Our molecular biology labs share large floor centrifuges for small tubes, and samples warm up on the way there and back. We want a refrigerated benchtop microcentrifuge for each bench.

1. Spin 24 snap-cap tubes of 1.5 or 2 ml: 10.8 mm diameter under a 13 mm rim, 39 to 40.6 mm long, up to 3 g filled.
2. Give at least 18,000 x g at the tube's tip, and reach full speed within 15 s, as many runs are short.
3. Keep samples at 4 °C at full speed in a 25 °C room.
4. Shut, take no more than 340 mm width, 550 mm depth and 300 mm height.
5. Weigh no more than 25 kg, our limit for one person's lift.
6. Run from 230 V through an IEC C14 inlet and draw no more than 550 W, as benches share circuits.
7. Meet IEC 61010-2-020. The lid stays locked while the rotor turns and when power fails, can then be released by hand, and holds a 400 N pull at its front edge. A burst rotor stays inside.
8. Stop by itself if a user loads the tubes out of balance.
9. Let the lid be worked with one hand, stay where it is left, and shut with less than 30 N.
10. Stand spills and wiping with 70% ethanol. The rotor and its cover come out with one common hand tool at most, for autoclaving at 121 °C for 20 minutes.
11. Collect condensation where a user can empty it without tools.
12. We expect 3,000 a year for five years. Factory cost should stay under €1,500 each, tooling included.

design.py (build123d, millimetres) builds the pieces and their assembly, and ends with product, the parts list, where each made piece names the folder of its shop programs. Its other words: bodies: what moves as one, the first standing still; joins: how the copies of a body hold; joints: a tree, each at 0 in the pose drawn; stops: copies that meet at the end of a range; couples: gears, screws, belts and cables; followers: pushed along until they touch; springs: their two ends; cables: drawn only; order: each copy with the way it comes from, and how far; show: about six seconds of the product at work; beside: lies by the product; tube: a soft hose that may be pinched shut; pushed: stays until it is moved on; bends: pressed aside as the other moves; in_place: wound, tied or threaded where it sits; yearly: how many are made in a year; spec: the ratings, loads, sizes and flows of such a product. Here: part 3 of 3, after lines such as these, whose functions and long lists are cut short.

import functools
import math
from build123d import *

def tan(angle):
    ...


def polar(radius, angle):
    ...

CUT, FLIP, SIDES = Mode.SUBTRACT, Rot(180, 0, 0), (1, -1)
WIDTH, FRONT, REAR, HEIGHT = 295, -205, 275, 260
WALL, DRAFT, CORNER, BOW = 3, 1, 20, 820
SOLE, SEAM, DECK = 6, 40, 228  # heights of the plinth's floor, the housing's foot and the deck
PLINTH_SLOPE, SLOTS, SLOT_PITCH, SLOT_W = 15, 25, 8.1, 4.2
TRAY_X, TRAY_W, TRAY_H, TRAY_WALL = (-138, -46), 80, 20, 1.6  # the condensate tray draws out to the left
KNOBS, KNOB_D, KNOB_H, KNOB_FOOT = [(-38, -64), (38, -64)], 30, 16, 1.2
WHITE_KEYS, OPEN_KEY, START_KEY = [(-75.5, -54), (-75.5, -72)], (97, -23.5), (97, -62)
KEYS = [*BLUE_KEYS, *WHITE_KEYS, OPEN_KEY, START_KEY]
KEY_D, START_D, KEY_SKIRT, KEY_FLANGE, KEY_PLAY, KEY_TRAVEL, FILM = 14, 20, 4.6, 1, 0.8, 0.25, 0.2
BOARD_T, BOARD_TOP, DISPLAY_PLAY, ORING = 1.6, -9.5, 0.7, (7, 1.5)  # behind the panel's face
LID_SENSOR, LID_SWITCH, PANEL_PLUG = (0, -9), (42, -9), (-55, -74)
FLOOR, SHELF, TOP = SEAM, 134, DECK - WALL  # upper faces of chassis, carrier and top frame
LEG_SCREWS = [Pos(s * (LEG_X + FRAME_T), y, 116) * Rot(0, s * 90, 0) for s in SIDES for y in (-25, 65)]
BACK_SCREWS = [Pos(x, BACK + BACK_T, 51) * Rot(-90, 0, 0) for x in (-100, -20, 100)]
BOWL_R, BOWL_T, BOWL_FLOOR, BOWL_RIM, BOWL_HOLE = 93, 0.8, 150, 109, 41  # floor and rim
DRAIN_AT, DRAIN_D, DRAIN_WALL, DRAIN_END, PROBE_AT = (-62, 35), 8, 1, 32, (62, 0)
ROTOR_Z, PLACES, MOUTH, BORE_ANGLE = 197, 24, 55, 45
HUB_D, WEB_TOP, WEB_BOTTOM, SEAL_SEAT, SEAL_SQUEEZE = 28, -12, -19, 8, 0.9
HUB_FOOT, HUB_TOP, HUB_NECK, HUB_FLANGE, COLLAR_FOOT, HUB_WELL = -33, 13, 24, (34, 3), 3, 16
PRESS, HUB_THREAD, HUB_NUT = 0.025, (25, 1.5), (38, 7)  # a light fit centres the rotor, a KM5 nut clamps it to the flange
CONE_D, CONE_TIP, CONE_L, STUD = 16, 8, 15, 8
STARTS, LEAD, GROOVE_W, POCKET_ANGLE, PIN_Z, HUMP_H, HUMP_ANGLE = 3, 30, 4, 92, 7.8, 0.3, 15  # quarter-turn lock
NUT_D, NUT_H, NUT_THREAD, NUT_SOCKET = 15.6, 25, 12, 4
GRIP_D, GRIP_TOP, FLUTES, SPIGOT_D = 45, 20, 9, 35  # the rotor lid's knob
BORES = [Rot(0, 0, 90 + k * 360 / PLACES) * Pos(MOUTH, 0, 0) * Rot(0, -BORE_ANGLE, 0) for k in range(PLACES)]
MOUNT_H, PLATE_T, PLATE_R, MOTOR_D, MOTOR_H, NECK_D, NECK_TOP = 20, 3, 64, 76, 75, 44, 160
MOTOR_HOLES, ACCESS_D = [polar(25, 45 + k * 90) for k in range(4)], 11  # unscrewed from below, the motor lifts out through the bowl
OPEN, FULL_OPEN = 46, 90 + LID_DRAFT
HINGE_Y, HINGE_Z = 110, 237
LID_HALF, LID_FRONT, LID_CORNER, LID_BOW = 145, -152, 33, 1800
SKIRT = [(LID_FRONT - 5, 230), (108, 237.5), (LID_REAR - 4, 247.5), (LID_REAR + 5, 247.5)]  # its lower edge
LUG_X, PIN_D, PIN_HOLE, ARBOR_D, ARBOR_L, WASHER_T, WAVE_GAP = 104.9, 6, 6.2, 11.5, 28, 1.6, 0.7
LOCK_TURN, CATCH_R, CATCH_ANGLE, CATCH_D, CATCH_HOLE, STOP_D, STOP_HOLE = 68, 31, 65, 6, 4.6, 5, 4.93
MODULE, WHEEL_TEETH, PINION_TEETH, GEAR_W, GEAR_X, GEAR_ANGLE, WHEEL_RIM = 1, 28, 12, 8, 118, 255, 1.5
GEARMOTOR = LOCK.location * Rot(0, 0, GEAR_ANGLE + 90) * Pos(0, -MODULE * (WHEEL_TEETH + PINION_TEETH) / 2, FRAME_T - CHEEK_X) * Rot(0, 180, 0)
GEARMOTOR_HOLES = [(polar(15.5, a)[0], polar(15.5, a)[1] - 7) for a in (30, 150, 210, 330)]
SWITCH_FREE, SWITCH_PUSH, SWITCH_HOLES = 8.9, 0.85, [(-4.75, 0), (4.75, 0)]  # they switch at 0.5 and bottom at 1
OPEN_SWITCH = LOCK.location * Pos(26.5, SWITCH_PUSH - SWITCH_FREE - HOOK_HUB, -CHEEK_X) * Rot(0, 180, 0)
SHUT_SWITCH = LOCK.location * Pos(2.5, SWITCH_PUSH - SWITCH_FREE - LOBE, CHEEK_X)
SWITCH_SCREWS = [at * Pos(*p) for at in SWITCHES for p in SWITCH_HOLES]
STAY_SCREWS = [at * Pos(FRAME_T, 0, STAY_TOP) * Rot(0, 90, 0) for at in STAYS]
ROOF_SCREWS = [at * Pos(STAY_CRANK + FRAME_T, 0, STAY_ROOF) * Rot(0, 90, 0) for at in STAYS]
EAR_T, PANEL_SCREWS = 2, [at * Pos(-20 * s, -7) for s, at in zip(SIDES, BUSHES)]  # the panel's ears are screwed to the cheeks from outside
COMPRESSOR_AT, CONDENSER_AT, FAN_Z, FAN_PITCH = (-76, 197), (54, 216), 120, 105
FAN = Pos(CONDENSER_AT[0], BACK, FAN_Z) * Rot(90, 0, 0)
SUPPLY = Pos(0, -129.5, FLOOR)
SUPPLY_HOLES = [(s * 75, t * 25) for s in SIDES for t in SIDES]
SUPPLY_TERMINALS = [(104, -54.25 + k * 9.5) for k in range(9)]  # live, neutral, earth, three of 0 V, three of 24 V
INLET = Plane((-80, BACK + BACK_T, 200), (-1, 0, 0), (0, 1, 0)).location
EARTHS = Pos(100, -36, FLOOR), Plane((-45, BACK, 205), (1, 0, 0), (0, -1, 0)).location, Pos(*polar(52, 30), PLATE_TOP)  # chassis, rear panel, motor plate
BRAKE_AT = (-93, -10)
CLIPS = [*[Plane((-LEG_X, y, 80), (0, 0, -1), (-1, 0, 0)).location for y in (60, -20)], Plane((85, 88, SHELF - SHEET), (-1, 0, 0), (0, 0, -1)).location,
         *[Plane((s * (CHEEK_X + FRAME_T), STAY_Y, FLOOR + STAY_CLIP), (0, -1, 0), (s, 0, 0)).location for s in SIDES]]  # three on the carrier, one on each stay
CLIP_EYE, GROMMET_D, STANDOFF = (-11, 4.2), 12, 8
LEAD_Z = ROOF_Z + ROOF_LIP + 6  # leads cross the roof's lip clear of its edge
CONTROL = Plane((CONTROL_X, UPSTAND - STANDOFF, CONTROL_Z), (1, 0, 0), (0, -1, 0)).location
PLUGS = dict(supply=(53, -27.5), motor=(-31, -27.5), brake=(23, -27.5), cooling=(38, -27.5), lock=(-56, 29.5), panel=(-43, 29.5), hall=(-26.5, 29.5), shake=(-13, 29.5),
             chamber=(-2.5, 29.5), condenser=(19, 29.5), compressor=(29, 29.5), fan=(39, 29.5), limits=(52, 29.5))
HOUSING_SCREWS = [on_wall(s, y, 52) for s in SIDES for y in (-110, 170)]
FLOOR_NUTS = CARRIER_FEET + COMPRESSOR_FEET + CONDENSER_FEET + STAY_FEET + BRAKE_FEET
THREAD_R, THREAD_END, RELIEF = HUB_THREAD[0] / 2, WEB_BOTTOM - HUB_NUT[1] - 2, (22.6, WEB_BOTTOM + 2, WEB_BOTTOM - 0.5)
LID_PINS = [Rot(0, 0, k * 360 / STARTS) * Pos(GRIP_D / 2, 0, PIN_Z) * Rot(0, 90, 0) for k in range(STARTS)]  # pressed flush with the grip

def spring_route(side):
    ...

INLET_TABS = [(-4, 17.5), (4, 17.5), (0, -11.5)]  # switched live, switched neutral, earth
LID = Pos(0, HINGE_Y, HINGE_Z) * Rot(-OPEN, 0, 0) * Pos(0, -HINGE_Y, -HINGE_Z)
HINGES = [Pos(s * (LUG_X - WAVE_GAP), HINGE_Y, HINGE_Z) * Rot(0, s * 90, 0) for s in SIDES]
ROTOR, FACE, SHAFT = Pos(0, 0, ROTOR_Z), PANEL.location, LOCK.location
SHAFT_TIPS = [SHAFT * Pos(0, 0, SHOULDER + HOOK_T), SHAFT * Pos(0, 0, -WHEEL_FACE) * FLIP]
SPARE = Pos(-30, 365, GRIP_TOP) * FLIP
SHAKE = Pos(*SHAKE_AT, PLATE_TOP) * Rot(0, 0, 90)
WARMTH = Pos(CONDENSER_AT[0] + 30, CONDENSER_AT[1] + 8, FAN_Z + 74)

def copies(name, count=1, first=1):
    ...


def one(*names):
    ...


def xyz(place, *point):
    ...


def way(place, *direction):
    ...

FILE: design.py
def made(name, material, finish, **more):
    return {name: {"folder": name.lower().replace(" ", "_"), "material": material, "finish": finish, **more}}


def unit(names, bought, material, finish, grams, **more):
    return {name: {"bought": bought, "material": material, "finish": finish, "grams": grams, **more} for name in names.split(", ")}


def thread(d, pitch, start, end, male=False):
    return {"male": male, "d": d, "pitch": pitch, "from": list(start), "to": list(end)}


def joint(name, kind, on, at, axis, **more):
    return {"name": name, "type": kind, "on": on, "moves": name, "at": list(at), "axis": list(axis), **more}


def put(names, side, travel=30, **more):
    return {"put": names, "from": list(side), "travel": travel, **more}


def each(name, places, travel=20, sign=1):
    """One step a copy, along the z of its place."""
    return [put([copy], way(at, 0, 0, sign), travel) for copy, at in zip(copies(name, len(places)), places)]


def cable(d, colour, *points):
    ways = [list((Vector(b) - Vector(a)).normalized()) for a, b in zip([points[0], *points], [*points[1:], points[-1]])]
    return {"d": d, "finish": f"{colour} plastic", "through": [["frame", list(p), w] for p, w in zip(points, ways)]}


def act(name, moves, grip, at, by, *curve, **more):
    return {"act": name, "joint": moves, "from": curve[0][0], "to": curve[-1][0], "grip": f"{grip}-1", "at": at, "by": by, "curve": list(curve), "source": "worked", **more}


def clipped(k, across, up, sense):
    """The points at which a lead enters and leaves a clip."""
    return [xyz(CLIPS[k], CLIP_EYE[0] + across, sense * y, CLIP_EYE[1] + up) for y in (-12, -5, 5, 12)]


def along_wall(k):
    """The way of live, neutral or earth from the inlet to the front."""
    beside = polar(1.6, 120 * k)
    return [(-130, 190, 205 - 4 * k), (-134, 110, 120 - 4 * k), *clipped(0, *beside, 1), *clipped(1, *beside, 1), (-126, -62, 92 - 3 * k), (-100, -61, 94 - 3 * k)]


def earth(k):
    return xyz(EARTHS[k], 0, -16, 2)


def earthing(k):
    """The steps that fit an earth stud and what goes on it."""
    return [put([f"{name}-{k + 1}"], way(EARTHS[k], 0, 0, sign), 15) for name, sign in (("Earth stud", -1), ("Earth terminal", 1), ("Toothed washer", 1), ("Earth nut", 1))]


def clipping(*ks):
    return [put([f"{name}-{k + 1}"], way(CLIPS[k], 0, 0, sign), 10) for k in ks for name, sign in (("Clip nut", -1), ("Cable clip", 1), ("Clip screw", 1))]


def plug(name, shift=0):
    """The way of a lead that comes over the roof and climbs to its plug from below, so that no drop runs in."""
    x, y = PLUGS[name][0] + shift, PLUGS[name][1]
    return [xyz(CONTROL, x, -48, -20), xyz(CONTROL, x, -46, 12), xyz(CONTROL, x, y - 6, 17), xyz(CONTROL, x, y, BOARD_T)]


def terminal(k):
    return xyz(SUPPLY, *SUPPLY_TERMINALS[k], 30.5)


CASE, STEEL, STRONG, STAINLESS = "PC-ABS V0", "steel DC01", "structural steel S355", "stainless steel 304"  # S355 as the bending grade MC
WHITE, BLUE, ZINC, EARTH = "#e4e5e3 plastic", "#1f64a5 plastic", "zinc steel", "#9bc53d"
ABOVE, BELOW, RIGHT, LEFT, BEHIND, AHEAD, OUT, IN = (0, 0, 1), (0, 0, -1), (1, 0, 0), (-1, 0, 0), (0, 1, 0), (0, -1, 0), way(FACE), way(FACE, 0, 0, -1)
CAPS = [*copies("Blue key", 5), *copies("White key", 2), "Open key-1", "Start key-1"]
KEY_NAMES = [f"{name} key" for name in ("menu", "select", "warmer", "colder", "short spin", "fast cool", "rpm or rcf", "open", "start")]
DIALS = "time knob", "speed knob"
RAILS, SPRINGS = one("Right rail", "Left rail"), one("Right lid spring", "Left lid spring")
SHUT, WIDE, MOTOR_TURN, NUT_OFF = {"lid": -OPEN}, {"lid": FULL_OPEN - OPEN}, LOCK_TURN * WHEEL_TEETH / PINION_TEETH, STUD * 360
LID_FORCES = [*SPRINGS, one("Friction washer", "Right rail")]
MICROSWITCH = "sealed snap-action microswitch 20 x 10, IP67, normally open, with two leads, 1 A 30 V, 1.5 N"
MOTOR = "brushless motor 24 V 300 W, 16000 rpm, 0.32 N m at 22 A for 30 s, with Hall sensors"
LOCK_MOTOR, SLEEVE = "gear motor 37 mm, 24 V, 35 rpm, 0.7 N m at 0.35 A", "slit self-sealing pipe insulation 6 x 6, closed-cell foam"
MOUNT = "rubber buffer mount 20 x 20 M6, two studs 18 mm"
CONTROLLER = (COMPRESSOR_AT[0] - 16, COMPRESSOR_AT[1] - 38, FLOOR + 135)
STANDARD = {  # the lock's screws and nuts, the hub's nut and the sensor's screw are set with thread-locking compound, which has no join here
    "ISO7045 M4x35": "Foot screw", "ISO7045 M4x25": "Compressor screw", "ISO7045 M4x10": "Housing screw, Motor screw", "ISO7045 M4x5": "Supply screw",
    "ISO7045 M4x8": "Rear screw, Carrier screw, Leg screw, Condenser screw, Stay screw, Cheek screw, Resistor screw, Clip screw, Panel screw, Roof screw",
    "ISO7045 M4x6": "Shell screw", "ISO7045 M3x6": "Control screw", "ORING 7x1.5": "Encoder seal",
    "ISO7045 M3x5": "Gearmotor screw, Sensor screw", "ISO7045 M2x12": "Switch screw", "ISO7380 M4x10": "Rail screw", "ISO4762 M5x10": "Shaft screw",
    "TAPPING 2.9x8": "Board screw", "TAPPING 4.8x9.5": "Fan screw",
    "CLINCH M4": "Foot nut, Floor nut, Side nut, Rear nut, Leg nut, Cheek nut, Clip nut, Panel nut, Roof nut, Lid nut", "STUD M4x12": "Earth stud", "STANDOFF M3x8": "Standoff", "INSERT M4x6": "Insert",
    "ISO4032 M4": "Earth nut", "ISO4032 M2": "Switch nut", "ISO4035 M6": "Sensor nut", "ISO7040 M6": "Mount nut, Plate nut", "NYLON M6": "Friction washer, Sealing washer",
    "DIN137 M6": "Wave washer", "DIN6799 5": "Hinge clip", "MAGNET 10x5": "Magnet"}

product = {
    "name": "Refrigerated microcentrifuge",
    "yearly": 3000,
    "pieces": {
        **made("Housing", CASE, WHITE), **made("Front panel", CASE, WHITE), **made("Plinth", CASE, "#9a9ca0 plastic"),
        **made("Lid shell", CASE, WHITE), **made("Liner", CASE, "#5f6068 plastic"), **made("Lid foam", "foam", "grey foam"), **made("Window", "PC", "clear"),
        **made("Tray", "PP", "#9a9ca0 plastic"), **made("Panel seal", "foam", "black foam"), **made("Rim seal", "foam", "black foam"),
        **made("Overlay", "PET", "clear"), **made("Knob", "ABS", BLUE), **made("Start key", "ABS", BLUE), **made("Blue key", "ABS", BLUE, folder="key"),
        **made("White key", "ABS", "#f4f2f8 plastic", folder="key"), **made("Open key", "ABS", "#cdeef8 plastic", folder="key"),
        **made("Panel board", "FR4", "green plastic"), **made("Control board", "FR4", "green plastic"),
        **made("Chassis", STEEL, ZINC), **made("Rear panel", STEEL, ZINC), **made("Carrier", STEEL, ZINC), **made("Guard ring", STEEL, ZINC),
        **made("Top frame", STRONG, ZINC), **made("Stay", STRONG, ZINC), **made("Motor plate", STEEL, ZINC), **made("Right rail", STRONG, ZINC), **made("Left rail", STRONG, ZINC),
        **made("Roof", STEEL, ZINC), **made("Lid plate", STRONG, ZINC), **made("Keeper ring", "aluminium 6061-T6", "aluminium"),
        **made("Hook", STAINLESS, "stainless steel"), **made("Catch pin", "cold-heading steel C10C", "nickel", set=True),
        **made("Bowl", STAINLESS, "stainless steel"), **made("Drain", STAINLESS, "stainless steel"), **made("Insulation", "foam", "#d9c98f foam"),
        **made("Gasket", "rubber EPDM", "#34333f rubber"), **made("Boot", "rubber EPDM", "black rubber"),
        **made("Evaporator", "copper", "copper"), **made("Capillary", "copper", "copper"), **made("Suction line", "copper", "copper"), **made("Hot gas line", "copper", "copper"),
        **made("Rotor", "aluminium 7075-T6", "black anodised"), **made("Hub", "stainless steel 303", "stainless steel", threads=[thread(*HUB_THREAD, (0, 0, THREAD_END), (0, 0, RELIEF[2]), True)]),
        **made("Rotor nut", "stainless steel 303", "stainless steel", threads=[thread(6, 1, (0, 0, 0), (0, 0, NUT_THREAD))]),
        **made("Rotor lid", "aluminium 5052-H32", "black anodised"), **made("Rotor lid knob", "aluminium 6061-T6", "aluminium"),
        **made("Rotor lid seal", "silicone", "black rubber"), **made("Hinge pin", "stainless steel 303", "stainless steel"),
        **made("Right lid spring", "spring steel", "steel"), **made("Left lid spring", "spring steel", "steel"),
        **made("Lock shaft", "free-cutting steel 11SMnPb30", ZINC), **made("Lock wheel", "PA6-GF30", "black plastic"), **made("Lock pinion", "brass C360", "brass"),
        **{name: {"bought": size} for size, names in STANDARD.items() for name in names.split(", ")},
        **unit("Tube", "microcentrifuge tube 1.5 ml with snap cap", "PP", "#e6e4ee plastic", 1, prop=True),
        **unit("Motor", MOTOR, "steel", "black paint", 1500, threads=[thread(4, 0.7, (*p, 0), (*p, 8)) for p in MOTOR_HOLES]),
        **unit("Motor shaft", MOTOR, "steel", "steel", 110, threads=[thread(6, 1, (0, 0, WEB_TOP + STUD), (0, 0, WEB_TOP - 4), True)]),
        **unit("Mount foot, Mount head", MOUNT, "steel", ZINC, 8.6, threads=[thread(6, 1, (0, 0, 0), (0, 0, -18), True)]), **unit("Mount rubber", MOUNT, "rubber", "black rubber", 5.6, flexible=True),
        **unit("Grommet", "rubber grommet for a 12 mm hole, 12 x 8, 2 mm panel", "rubber", "black rubber", 1, flexible=True),
        **unit("Cable clip", "nylon P-clip 6 mm, 10 wide, M4, black", "PA6", "black plastic", 0.65, flexible=True),
        **unit("Knob spring", "knob spring ring 8.5 x 4 x 0.4", "spring steel", "steel", 0.3, flexible=True),
        **unit("Brake resistor", "aluminium-housed braking resistor 2.2 ohm 100 W with thermal cut-out 150 C, 15 A", "aluminium", "aluminium", 125),
        **unit("Foot", "rubber foot 20 x 10, screw hole M4, 9 kg", "rubber", "black rubber", 3),
        **unit("Release plug", "hole plug 10 mm, flat head 13, panel 0.8 to 3.2", "PA6", WHITE, 0.5, flexible=True),
        **unit("Display", "backlit LCD module 132 x 25, 5 V 0.3 W, I2C", "glass", "#c4d2f2 plastic", 30),
        **unit("Key switch, Key button", "tactile switch 6 x 6 x 7, surface mount, 3.2 N", "PA6", "black plastic", 0.2),
        **unit("Encoder, Encoder shaft", "rotary encoder 12 x 12 with sealed shaft, 20 detents of 10 N mm, D shaft 6 x 15", "zinc", "steel", 2),
        **unit("Chamber sensor", "NTC temperature probe 10k, M6 housing", STAINLESS, "stainless steel", 5, threads=[thread(6, 1, (0, 0, 0), (0, 0, -8), True)]),
        **unit("Condenser sensor", "NTC temperature sensor 10k, surface type", "copper", "black plastic", 2),
        **unit("Imbalance sensor", "accelerometer 5 V, 16 g, screw mount", "aluminium", "black plastic", 5),
        **unit("Earth terminal", "ring terminal M4, 1.5 mm2", "copper", "tin", 1), **unit("Toothed washer, Lock washer", "toothed lock washer DIN 6797 A 4.3", "spring steel", ZINC, 0.1),
        **unit("Shaft washer", "large or penny washer ISO7093 M5, 15 x 1, zinc steel", "steel", ZINC, 1.2), **unit("Slip washer", "PTFE washer 35.2 x 41 x 0.5", "PTFE", "white plastic", 0.4),
        **unit("Hub nut", "slotted shaft lock nut KM5, M25x1.5, 38 x 7, stainless", STAINLESS, "stainless steel", 31, threads=[thread(*HUB_THREAD, (0, 0, 0), (0, 0, -HUB_NUT[1]))]),
        **unit("Snap ring", "round wire snap ring for a bore of 16, DIN 7993 B, wire 1.6", "stainless spring steel 301", "stainless steel", 0.7, flexible=True),
        **unit("Stop pin", "headed dowel pin 5 m6 x 8, head 8", "stainless steel 420", "stainless steel", 1.6),
        **unit("Rotor lid pin", "dowel pin ISO 2338 3 m6 x 10, stainless A2", STAINLESS, "stainless steel", 0.55),
        **unit("Suction sleeve", f"{SLEEVE}, 380 long", "foam", "black foam", 5), **unit("Inlet sleeve", f"{SLEEVE}, 70 long", "foam", "black foam", 1),
        **unit("Rotor key", "hex key 4 mm, ISO 2936", "steel", "blackened steel", 11),
        **unit("Bush", "flanged plain bush 12 x 14 x 9, flange 20, plastic", "PA6", "grey plastic", 0.8),
        **unit("Gearmotor", LOCK_MOTOR, "steel", "steel", 158, threads=[thread(3, 0.5, (*p, 0), (*p, -3)) for p in GEARMOTOR_HOLES]),
        **unit("Gearmotor shaft", LOCK_MOTOR, "steel", "steel", 7),
        **unit("Limit switch", MICROSWITCH, "PBT-GF30", "black plastic", 1.6), **unit("Switch plunger", MICROSWITCH, "PBT-GF30", "red plastic", 0.02),
        **unit("Compressor", "hermetic compressor 24 V 120 W, R290, with speed controller and thermal cut-out", "steel", "black paint", 4300),
        **unit("Condenser", "finned-tube condenser 120 x 148 x 40 with fan shroud", "aluminium", "aluminium", 600),
        **unit("Drier", "spun copper filter drier 19 x 76, sockets 6 and 2", "copper", "copper", 30),
        **unit("Reducer", "copper reducing coupling 6 to 2", "copper", "copper", 4), **unit("Coupling", "copper coupling 6", "copper", "copper", 3),
        **unit("Fan", "axial fan 120 x 120 x 25, 24 V, 135 m3/h", "PBT-GF30", "black plastic", 101.5),
        **unit("Fan rotor", "axial fan 120 x 120 x 25, 24 V, 135 m3/h", "PBT-GF30", "black plastic", 70),
        **unit("Supply", "enclosed power supply 24 V 600 W, 25 A, 225 x 124 x 41", "aluminium", "aluminium", 980, threads=[thread(4, 0.7, (*p, 0), (*p, 4)) for p in SUPPLY_HOLES]),
        **unit("Mains inlet", "IEC appliance inlet with switch and fuse, C14, 10 A, snap-in, 1.5 mm", "PA6", "black plastic", 28),
        **unit("Rocker", "IEC appliance inlet with switch and fuse, C14, 10 A, snap-in, 1.5 mm", "PA6", "black plastic", 1),
    },
    "bodies": {
        "frame": one("Chassis"),
        "lid": [*one("Lid shell", "Liner", "Lid plate", "Window"), *RAILS, *[c for name in ("Lid foam", "Magnet", "Catch pin") for c in copies(name, 2)],
                *[c for name in ("Insert", "Shell screw", "Lid nut", "Rail screw") for c in copies(name, 4)]],
        "spindle": one("Motor shaft"), "rotor": [*one("Rotor", "Hub", "Hub nut", "Snap ring"), *copies("Tube", PLACES, 2)], "nut": one("Rotor nut"), "tube": one("Tube"),
        "lock": [*one("Lock shaft", "Lock wheel"), *copies("Hook", 2), *copies("Shaft washer", 2), *copies("Shaft screw", 2)],
        "lock drive": one("Gearmotor shaft", "Lock pinion"), "open sensor": ["Switch plunger-1"], "locked sensor": ["Switch plunger-2"],
        "fan": one("Fan rotor"), "tray": one("Tray"), "mains switch": one("Rocker"),
        **{name: [f"Knob-{k}", f"Knob spring-{k}", f"Encoder shaft-{k}"] for k, name in enumerate(DIALS, 1)},
        **{name: [cap, button] for name, cap, button in zip(KEY_NAMES, CAPS, copies("Key button", 9))},
    },
    "joins": [
        *[[c, "Chassis-1", "press"] for c in [*copies("Foot nut", 4), *copies("Floor nut", len(FLOOR_NUTS)), *copies("Side nut", 4), *copies("Rear nut", 3), "Earth stud-1"]],
        *[[c, "Carrier-1", "press"] for c in copies("Leg nut", 4) + copies("Clip nut", 3) + copies("Standoff", 6)], ["Guard ring-1", "Carrier-1", "weld"], ["Grommet-1", "Carrier-1", "snap"],
        ["Clip nut-4", "Stay-1", "press"], ["Clip nut-5", "Stay-2", "press"], ["Earth stud-2", "Rear panel-1", "press"], ["Earth stud-3", "Motor plate-1", "press"],
        *[[c, "Roof-1", "press"] for c in copies("Roof nut", 2)], *[[c, "Lid plate-1", "press"] for c in copies("Lid nut", 4)],
        ["Rim seal-1", "Bowl-1", "glue"], ["Panel seal-1", "Front panel-1", "glue"], ["Suction sleeve-1", "Suction line-1", "glue"], ["Inlet sleeve-1", "Evaporator-1", "glue"],
        ["Drain-1", "Bowl-1", "weld"], ["Evaporator-1", "Bowl-1", "solder"], ["Gasket-1", "Housing-1", "snap"], ["Boot-1", "Bowl-1", "snap"], ["Boot-1", "Motor-1", "press"],
        # the refrigerant's joints are brazed by torch
        *[[*one(a, b), "solder"] for a, b in (("Hot gas line", "Compressor"), ("Hot gas line", "Condenser"), ("Drier", "Condenser"), ("Capillary", "Drier"), ("Capillary", "Reducer"),
                                              ("Evaporator", "Reducer"), ("Evaporator", "Coupling"), ("Suction line", "Coupling"), ("Suction line", "Compressor"))],
        ["Condenser sensor-1", "Condenser-1", "glue"], ["Mains inlet-1", "Rear panel-1", "snap"], ["Release plug-1", "Housing-1", "snap"],
        ["Overlay-1", "Front panel-1", "glue"], *[[c, "Panel board-1", "solder"] for c in ["Display-1", *copies("Key switch", 9), *copies("Encoder", 2)]],
        *[[cap, button, "press"] for cap, button in zip(CAPS, copies("Key button", 9))],  # some caps only slip on, and their flanges keep them
        *[[f"Knob-{k}", f"Encoder shaft-{k}", "press"] for k in (1, 2)], *[[f"Knob spring-{k}", f"Knob-{k}", "clamp"] for k in (1, 2)],
        ["Hub-1", "Rotor-1", "press"], ["Snap ring-1", "Hub-1", "snap"], *[[c, "Rotor-1", "rests"] for c in copies("Tube", PLACES, 2)],
        ["Rotor lid seal-1", "Rotor lid-1", "snap"], ["Keeper ring-1", "Rotor lid knob-1", "press"], *[[c, "Rotor lid knob-1", "press"] for c in copies("Rotor lid pin", STARTS)],
        *[[c, "Lid shell-1", "glue"] for c in one("Lid foam", "Window") + copies("Magnet", 2)], ["Lid foam-2", "Lid plate-1", "glue"], ["Window-1", "Liner-1", "glue"],
        *[[c, "Lid shell-1", "press"] for c in copies("Insert", 4)],  # knurled and melted in
        *[[pin, rail, "stake"] for pin, rail in zip(copies("Catch pin", 2), RAILS)], *[[f"Hinge clip-{k}", f"Hinge pin-{k}", "snap"] for k in (1, 2)],
        *[[c, "Top frame-1", "press"] for c in [*copies("Bush", 2), *copies("Cheek nut", 2), *copies("Panel nut", 2), "Stop pin-1"]],
    ],
    "joints": [
        joint("lid", "hinge", "frame", (0, HINGE_Y, HINGE_Z), LEFT, range=[-OPEN, FULL_OPEN - OPEN], holds_by=["Friction washer-1", "Right rail-1"]),
        joint("lock", "hinge", "frame", xyz(SHAFT), RIGHT, range=[0, LOCK_TURN], after=SHUT),
        joint("lock drive", "hinge", "frame", xyz(GEARMOTOR), LEFT, range=[0, MOTOR_TURN], after=SHUT, holds_by=one("Gearmotor", "Gearmotor shaft")),  # by its gears' drag, not by a brake
        joint("open sensor", "slide", "frame", xyz(OPEN_SWITCH, -2.5, 7, 3.2), way(OPEN_SWITCH, 0, -1, 0), range=[-SWITCH_PUSH, 1 - SWITCH_PUSH]),
        joint("locked sensor", "slide", "frame", xyz(SHUT_SWITCH, -2.5, 7, 3.2), way(SHUT_SWITCH, 0, -1, 0), range=[0, 1]),
        joint("spindle", "hinge", "frame", xyz(ROTOR), ABOVE),
        joint("rotor", "slide", "spindle", xyz(ROTOR), ABOVE, range=[-0.05, 35], comes_out=True, holds_by="hand", after={**WIDE, "nut": NUT_OFF}),  # the nut draws it a little onto its cone
        joint("nut", "screw", "spindle", xyz(ROTOR), ABOVE, range=[0, NUT_OFF], pitch=1, comes_out=True),  # its last two turns jack the rotor, with which it then lifts off
        joint("tray", "slide", "frame", (TRAY_X[0], DRAIN_AT[1], SOLE + WALL), LEFT, range=[0, 100], comes_out=True, holds_by="hand"),
        joint("tube", "slide", "rotor", xyz(ROTOR * BORES[0]), way(BORES[0]), range=[0, 80], comes_out=True, holds_by="hand"),
        joint("fan", "hinge", "frame", xyz(FAN), BEHIND),
        joint("mains switch", "hinge", "frame", xyz(INLET, 0, 14, 2), way(INLET, 0, 1, 0), range=[0, 18], holds_by=one("Mains inlet", "Rocker")),
        *[joint(name, "hinge", "frame", xyz(FACE, *p), OUT, holds_by=[f"Encoder-{k}", f"Encoder shaft-{k}"]) for k, (name, p) in enumerate(zip(DIALS, KNOBS), 1)],
        *[joint(name, "slide", "frame", xyz(FACE, *p), IN, range=[0, KEY_TRAVEL]) for name, p in zip(KEY_NAMES, KEYS)],
    ],
    "stops": [{"joint": "lid", "at": FULL_OPEN - OPEN, "between": one("Lid shell", "Housing")}, {"joint": "lid", "at": -OPEN, "between": one("Liner", "Gasket")},
              {"joint": "rotor", "at": 0, "between": one("Hub", "Motor shaft")}, {"joint": "tube", "at": 0, "between": one("Tube", "Rotor")},
              {"joint": "tray", "at": 0, "between": one("Tray", "Plinth")},
              {"joint": "lock", "at": 0, "between": one("Hook", "Stop pin")}, {"joint": "lock", "at": LOCK_TURN, "between": one("Hook", "Catch pin")}],
    "couples": [{"follows": "lock", "drive": "lock drive", "ratio": PINION_TEETH / WHEEL_TEETH, "between": one("Lock wheel", "Lock pinion")}],
    "followers": [{"joint": "open sensor", "between": ["Switch plunger-1", "Hook-2"], "toward": -1}, {"joint": "locked sensor", "between": ["Switch plunger-2", "Hook-1"], "toward": -1},
                  {"joint": "rotor", "between": one("Snap ring", "Rotor nut"), "pushed": True}],
    "bends": [one("Gasket", "Liner")],
    "springs": [{"copy": copy, "from": ["frame", list(spring_route(s)["lead"][0])], "to": ["lid", list(spring_route(s)["tail"][0])]} for copy, s in zip(SPRINGS, SIDES)],
    "cables": [  # the mains leads are double-insulated, and where two leads meet on a stud each has a terminal of its own
        *[cable(2.4, colour, xyz(INLET, *INLET_TABS[k], -32), (-92, 222, 218 - 4 * k), *along_wall(k), (60, terminal(k)[1] + 10, 92), (101, terminal(k)[1], 88), terminal(k)) for k, colour in enumerate(("brown", "blue"))],
        cable(2.4, EARTH, xyz(INLET, *INLET_TABS[2], -32), (-72, 230, 194), (-56, 250, 182), earth(1)),
        cable(2.4, EARTH, earth(1), (-58, 252, 172), (-95, 250, 170), (-124, 236, 180), *along_wall(2), (60, -61, 86), (96, -61, 56), earth(0)),
        cable(2.4, EARTH, earth(0), (106, -61, 56), (108, -66, 84), (108, -150, 82), terminal(2)),
        cable(2.4, EARTH, earth(2), (56, -2, 68), (76, -44, 60), (90, -60, 50), earth(0)),
        *[cable(3.2, colour, terminal(k), (100 + s, terminal(k)[1] + 4, 92), (94 + s, -62, 93), (90 + s, -56, LEAD_Z), *plug("supply", s)) for k, colour, s in ((3, "black", 2.5), (7, "red", -2.5))],
        *[cable(2.4, colour, (CONTROLLER[0] + 2 * s, *CONTROLLER[1:]), (CONTROLLER[0] + 2 * s, 126, 170), (-104 + s, 112, 112), (-70, -40 + 2 * s, 112), (50, -70 + 2 * s, 122), *plug("cooling", s))
          for colour, s in (("red", -2.5), ("black", 2.5))],
        *[cable(3.2, colour, (*polar(MOTOR_D / 2, 10 * k - 90), 90), (6 * k, -56, LEAD_Z), *plug("motor", 5 * k)) for k, colour in ((-1, "yellow"), (0, "blue"), (1, "white"))],

        cable(2.4, "black", (BRAKE_AT[0], BRAKE_AT[1] - 44, FLOOR + 12), (-82, -57, 74), (-60, -54, LEAD_Z), (30, -76, LEAD_Z + 8), *plug("brake", -2.5)),
        cable(2.4, "black", (BRAKE_AT[0], BRAKE_AT[1] + 44, FLOOR + 12), (-86, 62, 70), (0, 70, 96), (62, 20, 104), (58, -56, 112), *plug("brake", 2.5)),
        cable(3.5, "grey", (*polar(MOTOR_D / 2, -70), 110), (14, -60, 118), *plug("hall")),
        *[cable(1.4, colour, xyz(GEARMOTOR, 11 * s, -7, -60.8), (-45, -143, 172 + s), *plug("lock", s)[2:]) for s, colour in zip(SIDES, ("red", "black"))],
        *[cable(1.2, "white", xyz(at, x, -9.3, 3.2), (s * 122, -110 + x / 4, 166), *clipped(k, x / 8, 0, s), (s * 118, -146, 120 + x / 4), (s * 88, -148, 114 + x / 4), *plug("limits", 2 * s + x / 4)[1:])
          for at, s, k in ((OPEN_SWITCH, -1, 4), (SHUT_SWITCH, 1, 3)) for x in (-4, 4)],
        cable(4, "grey", xyz(FACE, *PANEL_PLUG, BOARD_TOP - BOARD_T), (-50, -168, 140), (-25, -155, 128), *plug("panel")[2:]),
        cable(3, "grey", xyz(SHAKE, 0, -22, 3), (34, -52, 74), (28, -52, LEAD_Z), *plug("shake")),
        cable(2.5, "grey", (*PROBE_AT, BOWL_FLOOR + WASHER_T - 8), (*PROBE_AT, SHELF - 4), (PROBE_AT[0] - 2, -10, 108), (40, -56, 120), *plug("chamber")),
        cable(2.5, "grey", xyz(WARMTH, 0, -16, 2), (100, 192, 198), (126, 165, 182), (124, 120, 126), *clipped(2, -1.4, 0, -1), (82, -50, 124), *plug("condenser")),
        cable(2.5, "grey", CONTROLLER, (-85, 128, 168), (-72, 124, 124), (-50, 78, 120), (60, 58, 120), (76, -50, 120), *plug("compressor")),
        cable(2.5, "black", xyz(FAN, 59.8, 0, 12), (132, 240, 120), (130, 150, 118), (108, 114, 120), *clipped(2, 1.4, 0, -1), (88, -50, 124), *plug("fan")),
    ],
    "order": [
        {"put": one("Chassis")},
        put(copies("Foot nut", 4), ABOVE), put(copies("Floor nut", len(FLOOR_NUTS)), BELOW),
        *each("Side nut", HOUSING_SCREWS, 10, -1), *each("Rear nut", BACK_SCREWS, 10, -1),
        *earthing(0), put(one("Supply", "Brake resistor"), ABOVE), put(copies("Supply screw", 4), BELOW), put(copies("Resistor screw", 4), ABOVE),
        put(copies("Stay", 2), ABOVE), put(copies("Stay screw", 2), ABOVE), *clipping(3, 4),
        {"group": "roof", "steps": [{"put": one("Roof")}, *each("Roof nut", ROOF_SCREWS, 10, -1)]}, put(["@roof"], AHEAD, 140), *each("Roof screw", ROOF_SCREWS),
        *[put([f"Mount foot-{k}", f"Mount rubber-{k}", f"Mount head-{k}"], ABOVE) for k in (1, 2, 3)],
        put(copies("Mount nut", 3), BELOW),
        {"group": "plate", "steps": [{"put": one("Motor plate")}, *earthing(2), put(one("Imbalance sensor"), ABOVE), put(one("Sensor screw"), ABOVE)]},
        put(["@plate"], ABOVE), put(copies("Plate nut", 3), ABOVE),
        put(one("Compressor"), ABOVE), put(copies("Lock washer", 8, 5), ABOVE), put(copies("Compressor screw", 4), ABOVE),
        {"group": "bowl", "steps": [{"put": one("Bowl")}, put(one("Drain"), BELOW), put(one("Evaporator"), BELOW, 80), put(one("Rim seal"), ABOVE),
                                    put(one("Sealing washer"), ABOVE), put(one("Chamber sensor"), ABOVE), put(one("Sensor nut"), BELOW)]},
        {"group": "chamber", "steps": [  # the coil's tails are brazed and tested on the bench, upside down, so that the flame rises away from the foam
            {"put": one("Carrier")}, put(copies("Standoff", 6), BEHIND, 12), put(one("Guard ring"), ABOVE), *each("Leg nut", LEG_SCREWS, 10, -1), *clipping(0, 1, 2),
            put(one("Grommet"), ABOVE), put(one("Insulation"), ABOVE, 100), put(["@bowl"], ABOVE, 210), put(one("Reducer", "Coupling"), BELOW), put(one("Capillary", "Suction line"), BELOW)]},
        put(["@chamber"], ABOVE, 220), put(copies("Carrier screw", 4), ABOVE),
        {"group": "condenser", "steps": [{"put": one("Condenser")}, put(one("Drier"), BELOW), put(one("Condenser sensor"), ABOVE)]},
        put(["@condenser"], ABOVE, 100), put(copies("Condenser screw", 2), ABOVE), put(one("Hot gas line"), ABOVE),
        {"put": one("Suction sleeve"), "in_place": "opened"}, put(one("Inlet sleeve"), BEHIND, 15),
        put(one("Plinth"), BELOW, 40), put(copies("Foot", 4), BELOW), put(copies("Foot screw", 4), BELOW, 45),
        put(one("Motor", "Motor shaft"), ABOVE, 170), put(copies("Lock washer", 4), BELOW, 70), put(copies("Motor screw", 4), BELOW, 70),
        put(one("Control board"), AHEAD), put(copies("Control screw", 6), AHEAD),
        {"group": "controls", "steps": [{"put": one("Panel board")}, put(one("Display"), OUT),
                                        *[put([f"Key switch-{k}", f"Key button-{k}"], OUT) for k in range(1, 10)], *[put([f"Encoder-{k}", f"Encoder shaft-{k}"], OUT) for k in (1, 2)], put(CAPS, OUT)]},
        *[{"group": name, "steps": [{"put": [f"Knob-{k}"]}, put([f"Knob spring-{k}"], IN, 12)]} for k, name in enumerate(DIALS, 1)],
        {"group": "panel", "steps": [{"put": one("Front panel")}, put(["@controls"], IN), put(copies("Board screw", 5), IN, 15), put(copies("Encoder seal", 2), OUT), put(one("Overlay"), OUT),
                                     put([f"@{name}" for name in DIALS], OUT), put(one("Panel seal"), ABOVE, 10)]},
        {"group": "head", "steps": [
            {"put": one("Top frame")}, put(["Bush-1"], RIGHT, 15), put(["Bush-2", "Stop pin-1"], LEFT, 15), *each("Cheek nut", STAY_SCREWS, 10, -1), *each("Panel nut", PANEL_SCREWS, 10, -1),
            put(one("Gearmotor", "Gearmotor shaft"), RIGHT), put(copies("Gearmotor screw", 4), LEFT, 10),
            put(["Limit switch-1", "Switch plunger-1"], LEFT, 10), put(["Limit switch-2", "Switch plunger-2"], RIGHT, 10),
            *each("Switch screw", SWITCH_SCREWS, 15), *each("Switch nut", SWITCH_SCREWS, 8, -1),
            put(one("Lock shaft"), RIGHT, 260), put(["Hook-1"], RIGHT, 10), put(["Hook-2", "Lock pinion-1"], LEFT, 20), put(one("Lock wheel"), LEFT, 20),
            *each("Shaft washer", SHAFT_TIPS), *each("Shaft screw", SHAFT_TIPS)]},
        put(["@head"], ABOVE, 200), *each("Leg screw", LEG_SCREWS), *each("Cheek screw", STAY_SCREWS), put(["@panel"], OUT, 60), *each("Panel screw", PANEL_SCREWS),
        {"group": "rear", "steps": [{"put": one("Rear panel")}, *earthing(1), put(one("Fan", "Fan rotor"), AHEAD), put(copies("Fan screw", 4), BEHIND), put(one("Mains inlet", "Rocker"), BEHIND, 40)]},
        put(["@rear"], BEHIND, 50), put(copies("Rear screw", 3), BEHIND),
        put(one("Housing"), ABOVE, 230), *each("Housing screw", HOUSING_SCREWS), put(one("Release plug"), RIGHT), put(one("Tray"), LEFT, 110),
        put(one("Boot"), ABOVE, 90), put(one("Gasket"), ABOVE),
        {"group": "nut", "steps": [{"put": one("Rotor nut")}, {"put": one("Snap ring"), "in_place": "opened"}]},
        {"group": "rotor", "steps": [{"put": one("Rotor")}, put(one("Hub"), ABOVE, 50), put(one("Hub nut"), BELOW), put(["@nut"], ABOVE)]},
        put(["@rotor"], ABOVE, 90), *each("Tube", BORES, 42),
        *[{"group": name, "steps": [{"put": [rail]}, put([pin], side, 10)]} for name, rail, pin, side in zip(("right", "left"), RAILS, copies("Catch pin", 2), (RIGHT, LEFT))],
        {"group": "armour", "steps": [{"put": one("Lid plate")}, put(copies("Lid nut", 4), way(LID)), put(["Lid foam-2"], way(LID, 0, 0, -1))]},
        {"group": "cover", "steps": [{"put": one("Lid shell")}, *[put(names, way(LID, 0, 0, -1)) for names in (
            [*copies("Insert", 4), *copies("Magnet", 2), *one("Lid foam", "Window")], ["@armour"], copies("Shell screw", 4), one("Liner"), ["@right", "@left"], copies("Rail screw", 4))]]},
        put(SPRINGS, ABOVE), put(["@cover"], way(LID, 0, -1, 0), 60),
        put(copies("Friction washer", 2) + copies("Wave washer", 4, 3), AHEAD, 15), *each("Hinge pin", HINGES, ARBOR_L + 14, -1), *each("Wave washer", HINGES, 5), put(copies("Hinge clip", 2), AHEAD, 12),
        {"group": "rotor lid", "steps": [{"put": one("Rotor lid knob")}, *each("Rotor lid pin", [SPARE * at for at in LID_PINS], 12),
                                         put(one("Slip washer"), ABOVE), put(one("Rotor lid"), ABOVE), put(one("Keeper ring"), ABOVE), put(one("Rotor lid seal"), ABOVE)]},
        put(["@rotor lid", "Rotor key-1"], BEHIND),
    ],
    "beside": one("Rotor key", "Rotor lid knob"),
    "show": [{"move": {"tube": 30}, "seconds": 0.5}, {"move": {"tube": 0, "speed knob": 120}, "seconds": 0.7}, {"move": {"spindle": 360}, "seconds": 1.2},
             {"move": SHUT, "seconds": 1}, {"move": {"lock drive": MOTOR_TURN}, "seconds": 0.4}, {"light": True, "move": {"spindle": 1800, "fan": 1440}, "seconds": 1, "steady": True},
             {"move": {"lock drive": 0}, "seconds": 0.4}, {"move": WIDE, "seconds": 1.2}],
    "spec": {
        "rpm": 15060, "rcf": 21300, "range_c": [-10, 40], "volts": 230, "watts": 490,  # with motor and compressor both at full power
        "mates": [["Rotor-1", "tube 1.5 hole"]], "wetted": one("Tube", "Rotor", "Bowl", "Gasket"), "meets": ["water", "ethanol", "autoclave"],  # bowl and gasket are only wiped
        "grams": 22000,
        "loads": [{"joint": "lock", "newton_metres": 1.6}, {"in": "Evaporator-1", "bar": 15}, {"in": "Hot gas line-1", "bar": 28}],
        "work": [{"drive": "lock drive", "by": "motor", "out": "lock", "travel": LOCK_TURN, "newtons": 1400, "rated": 700}],
        "acts": [
            act("switch on", "mains switch", "Rocker", xyz(INLET, 7.5, 14, 6.2), ["the switch's own snap"], [0, 0], [9, 5], [18, 0]),
            act("lift lid", "lid", "Lid shell", xyz(LID, 0, LID_FRONT + WALL / 2, SKIRT[0][1] + 0.2), LID_FORCES, [6 - OPEN, 0.2], [0, 1.3], [FULL_OPEN - OPEN, 0.7]),  # the springs set it ajar
            act("rotor fix", "nut", "Rotor nut", xyz(ROTOR, NUT_D / 2, 0, WEB_TOP + NUT_H - 3), [one("Rotor nut", "Hub")], [NUT_OFF, 10], [30, 20], [0, 4000], hold="Rotor-1"),  # by the rotor key
            act("lift", "rotor", "Hub", xyz(ROTOR, 0, -HUB_NECK / 2, 3), ["its weight"], [0, 10], [35, 10]),
            act("tube from hole", "tube", "Tube", xyz(ROTOR * BORES[0], 8.8, 0, 2.2), [one("Tube", "Rotor")], [0, 0.02], [42, 0.01]),
            {"act": "rotor lid", "mate": "quarter-turn rotor lid", "grip": "Rotor lid knob-1", "at": xyz(SPARE, GRIP_D / 2, 0, 10), "hold": "Rotor-1", "from": 0, "to": POCKET_ANGLE,
             "by": ["the seal's squeeze", "pins in their pockets"], "curve": [[0, 20], [60, 50], [80, 1600], [POCKET_ANGLE, 500]], "source": "worked"},
            act("shut lid", "lid", "Lid shell", xyz(LID, 0, LID_FRONT + 15, HEIGHT), [*LID_FORCES, one("Gasket", "Liner")],
                [FULL_OPEN - OPEN, 2.9], [0, 2.3], [4 - OPEN, 3.9], [0.6 - OPEN, 19]),  # from here the hooks draw it down
            *[act("knob detent", name, "Knob", xyz(FACE, x + 13, y, 9), ["the encoder's own detent"], [0, 2], [5, 10], [13, -6], [18, 2]) | {"grip": knob}
              for name, knob, (x, y) in zip(DIALS, copies("Knob", 2), KNOBS)],
            act("key press", "start key", "Start key", xyz(FACE, *START_KEY, 0), ["the switch's own dome", "the film"], [0, 0], [0.15, 3.5], [KEY_TRAVEL, 2.5]),
            act("drawer", "tray", "Tray", (TRAY_X[0] - TRAY_H * tan(PLINTH_SLOPE), DRAIN_AT[1], SOLE + WALL + TRAY_H), [one("Tray", "Plinth")], [0, 0.1], [100, 0.1]),
        ],
    },
}
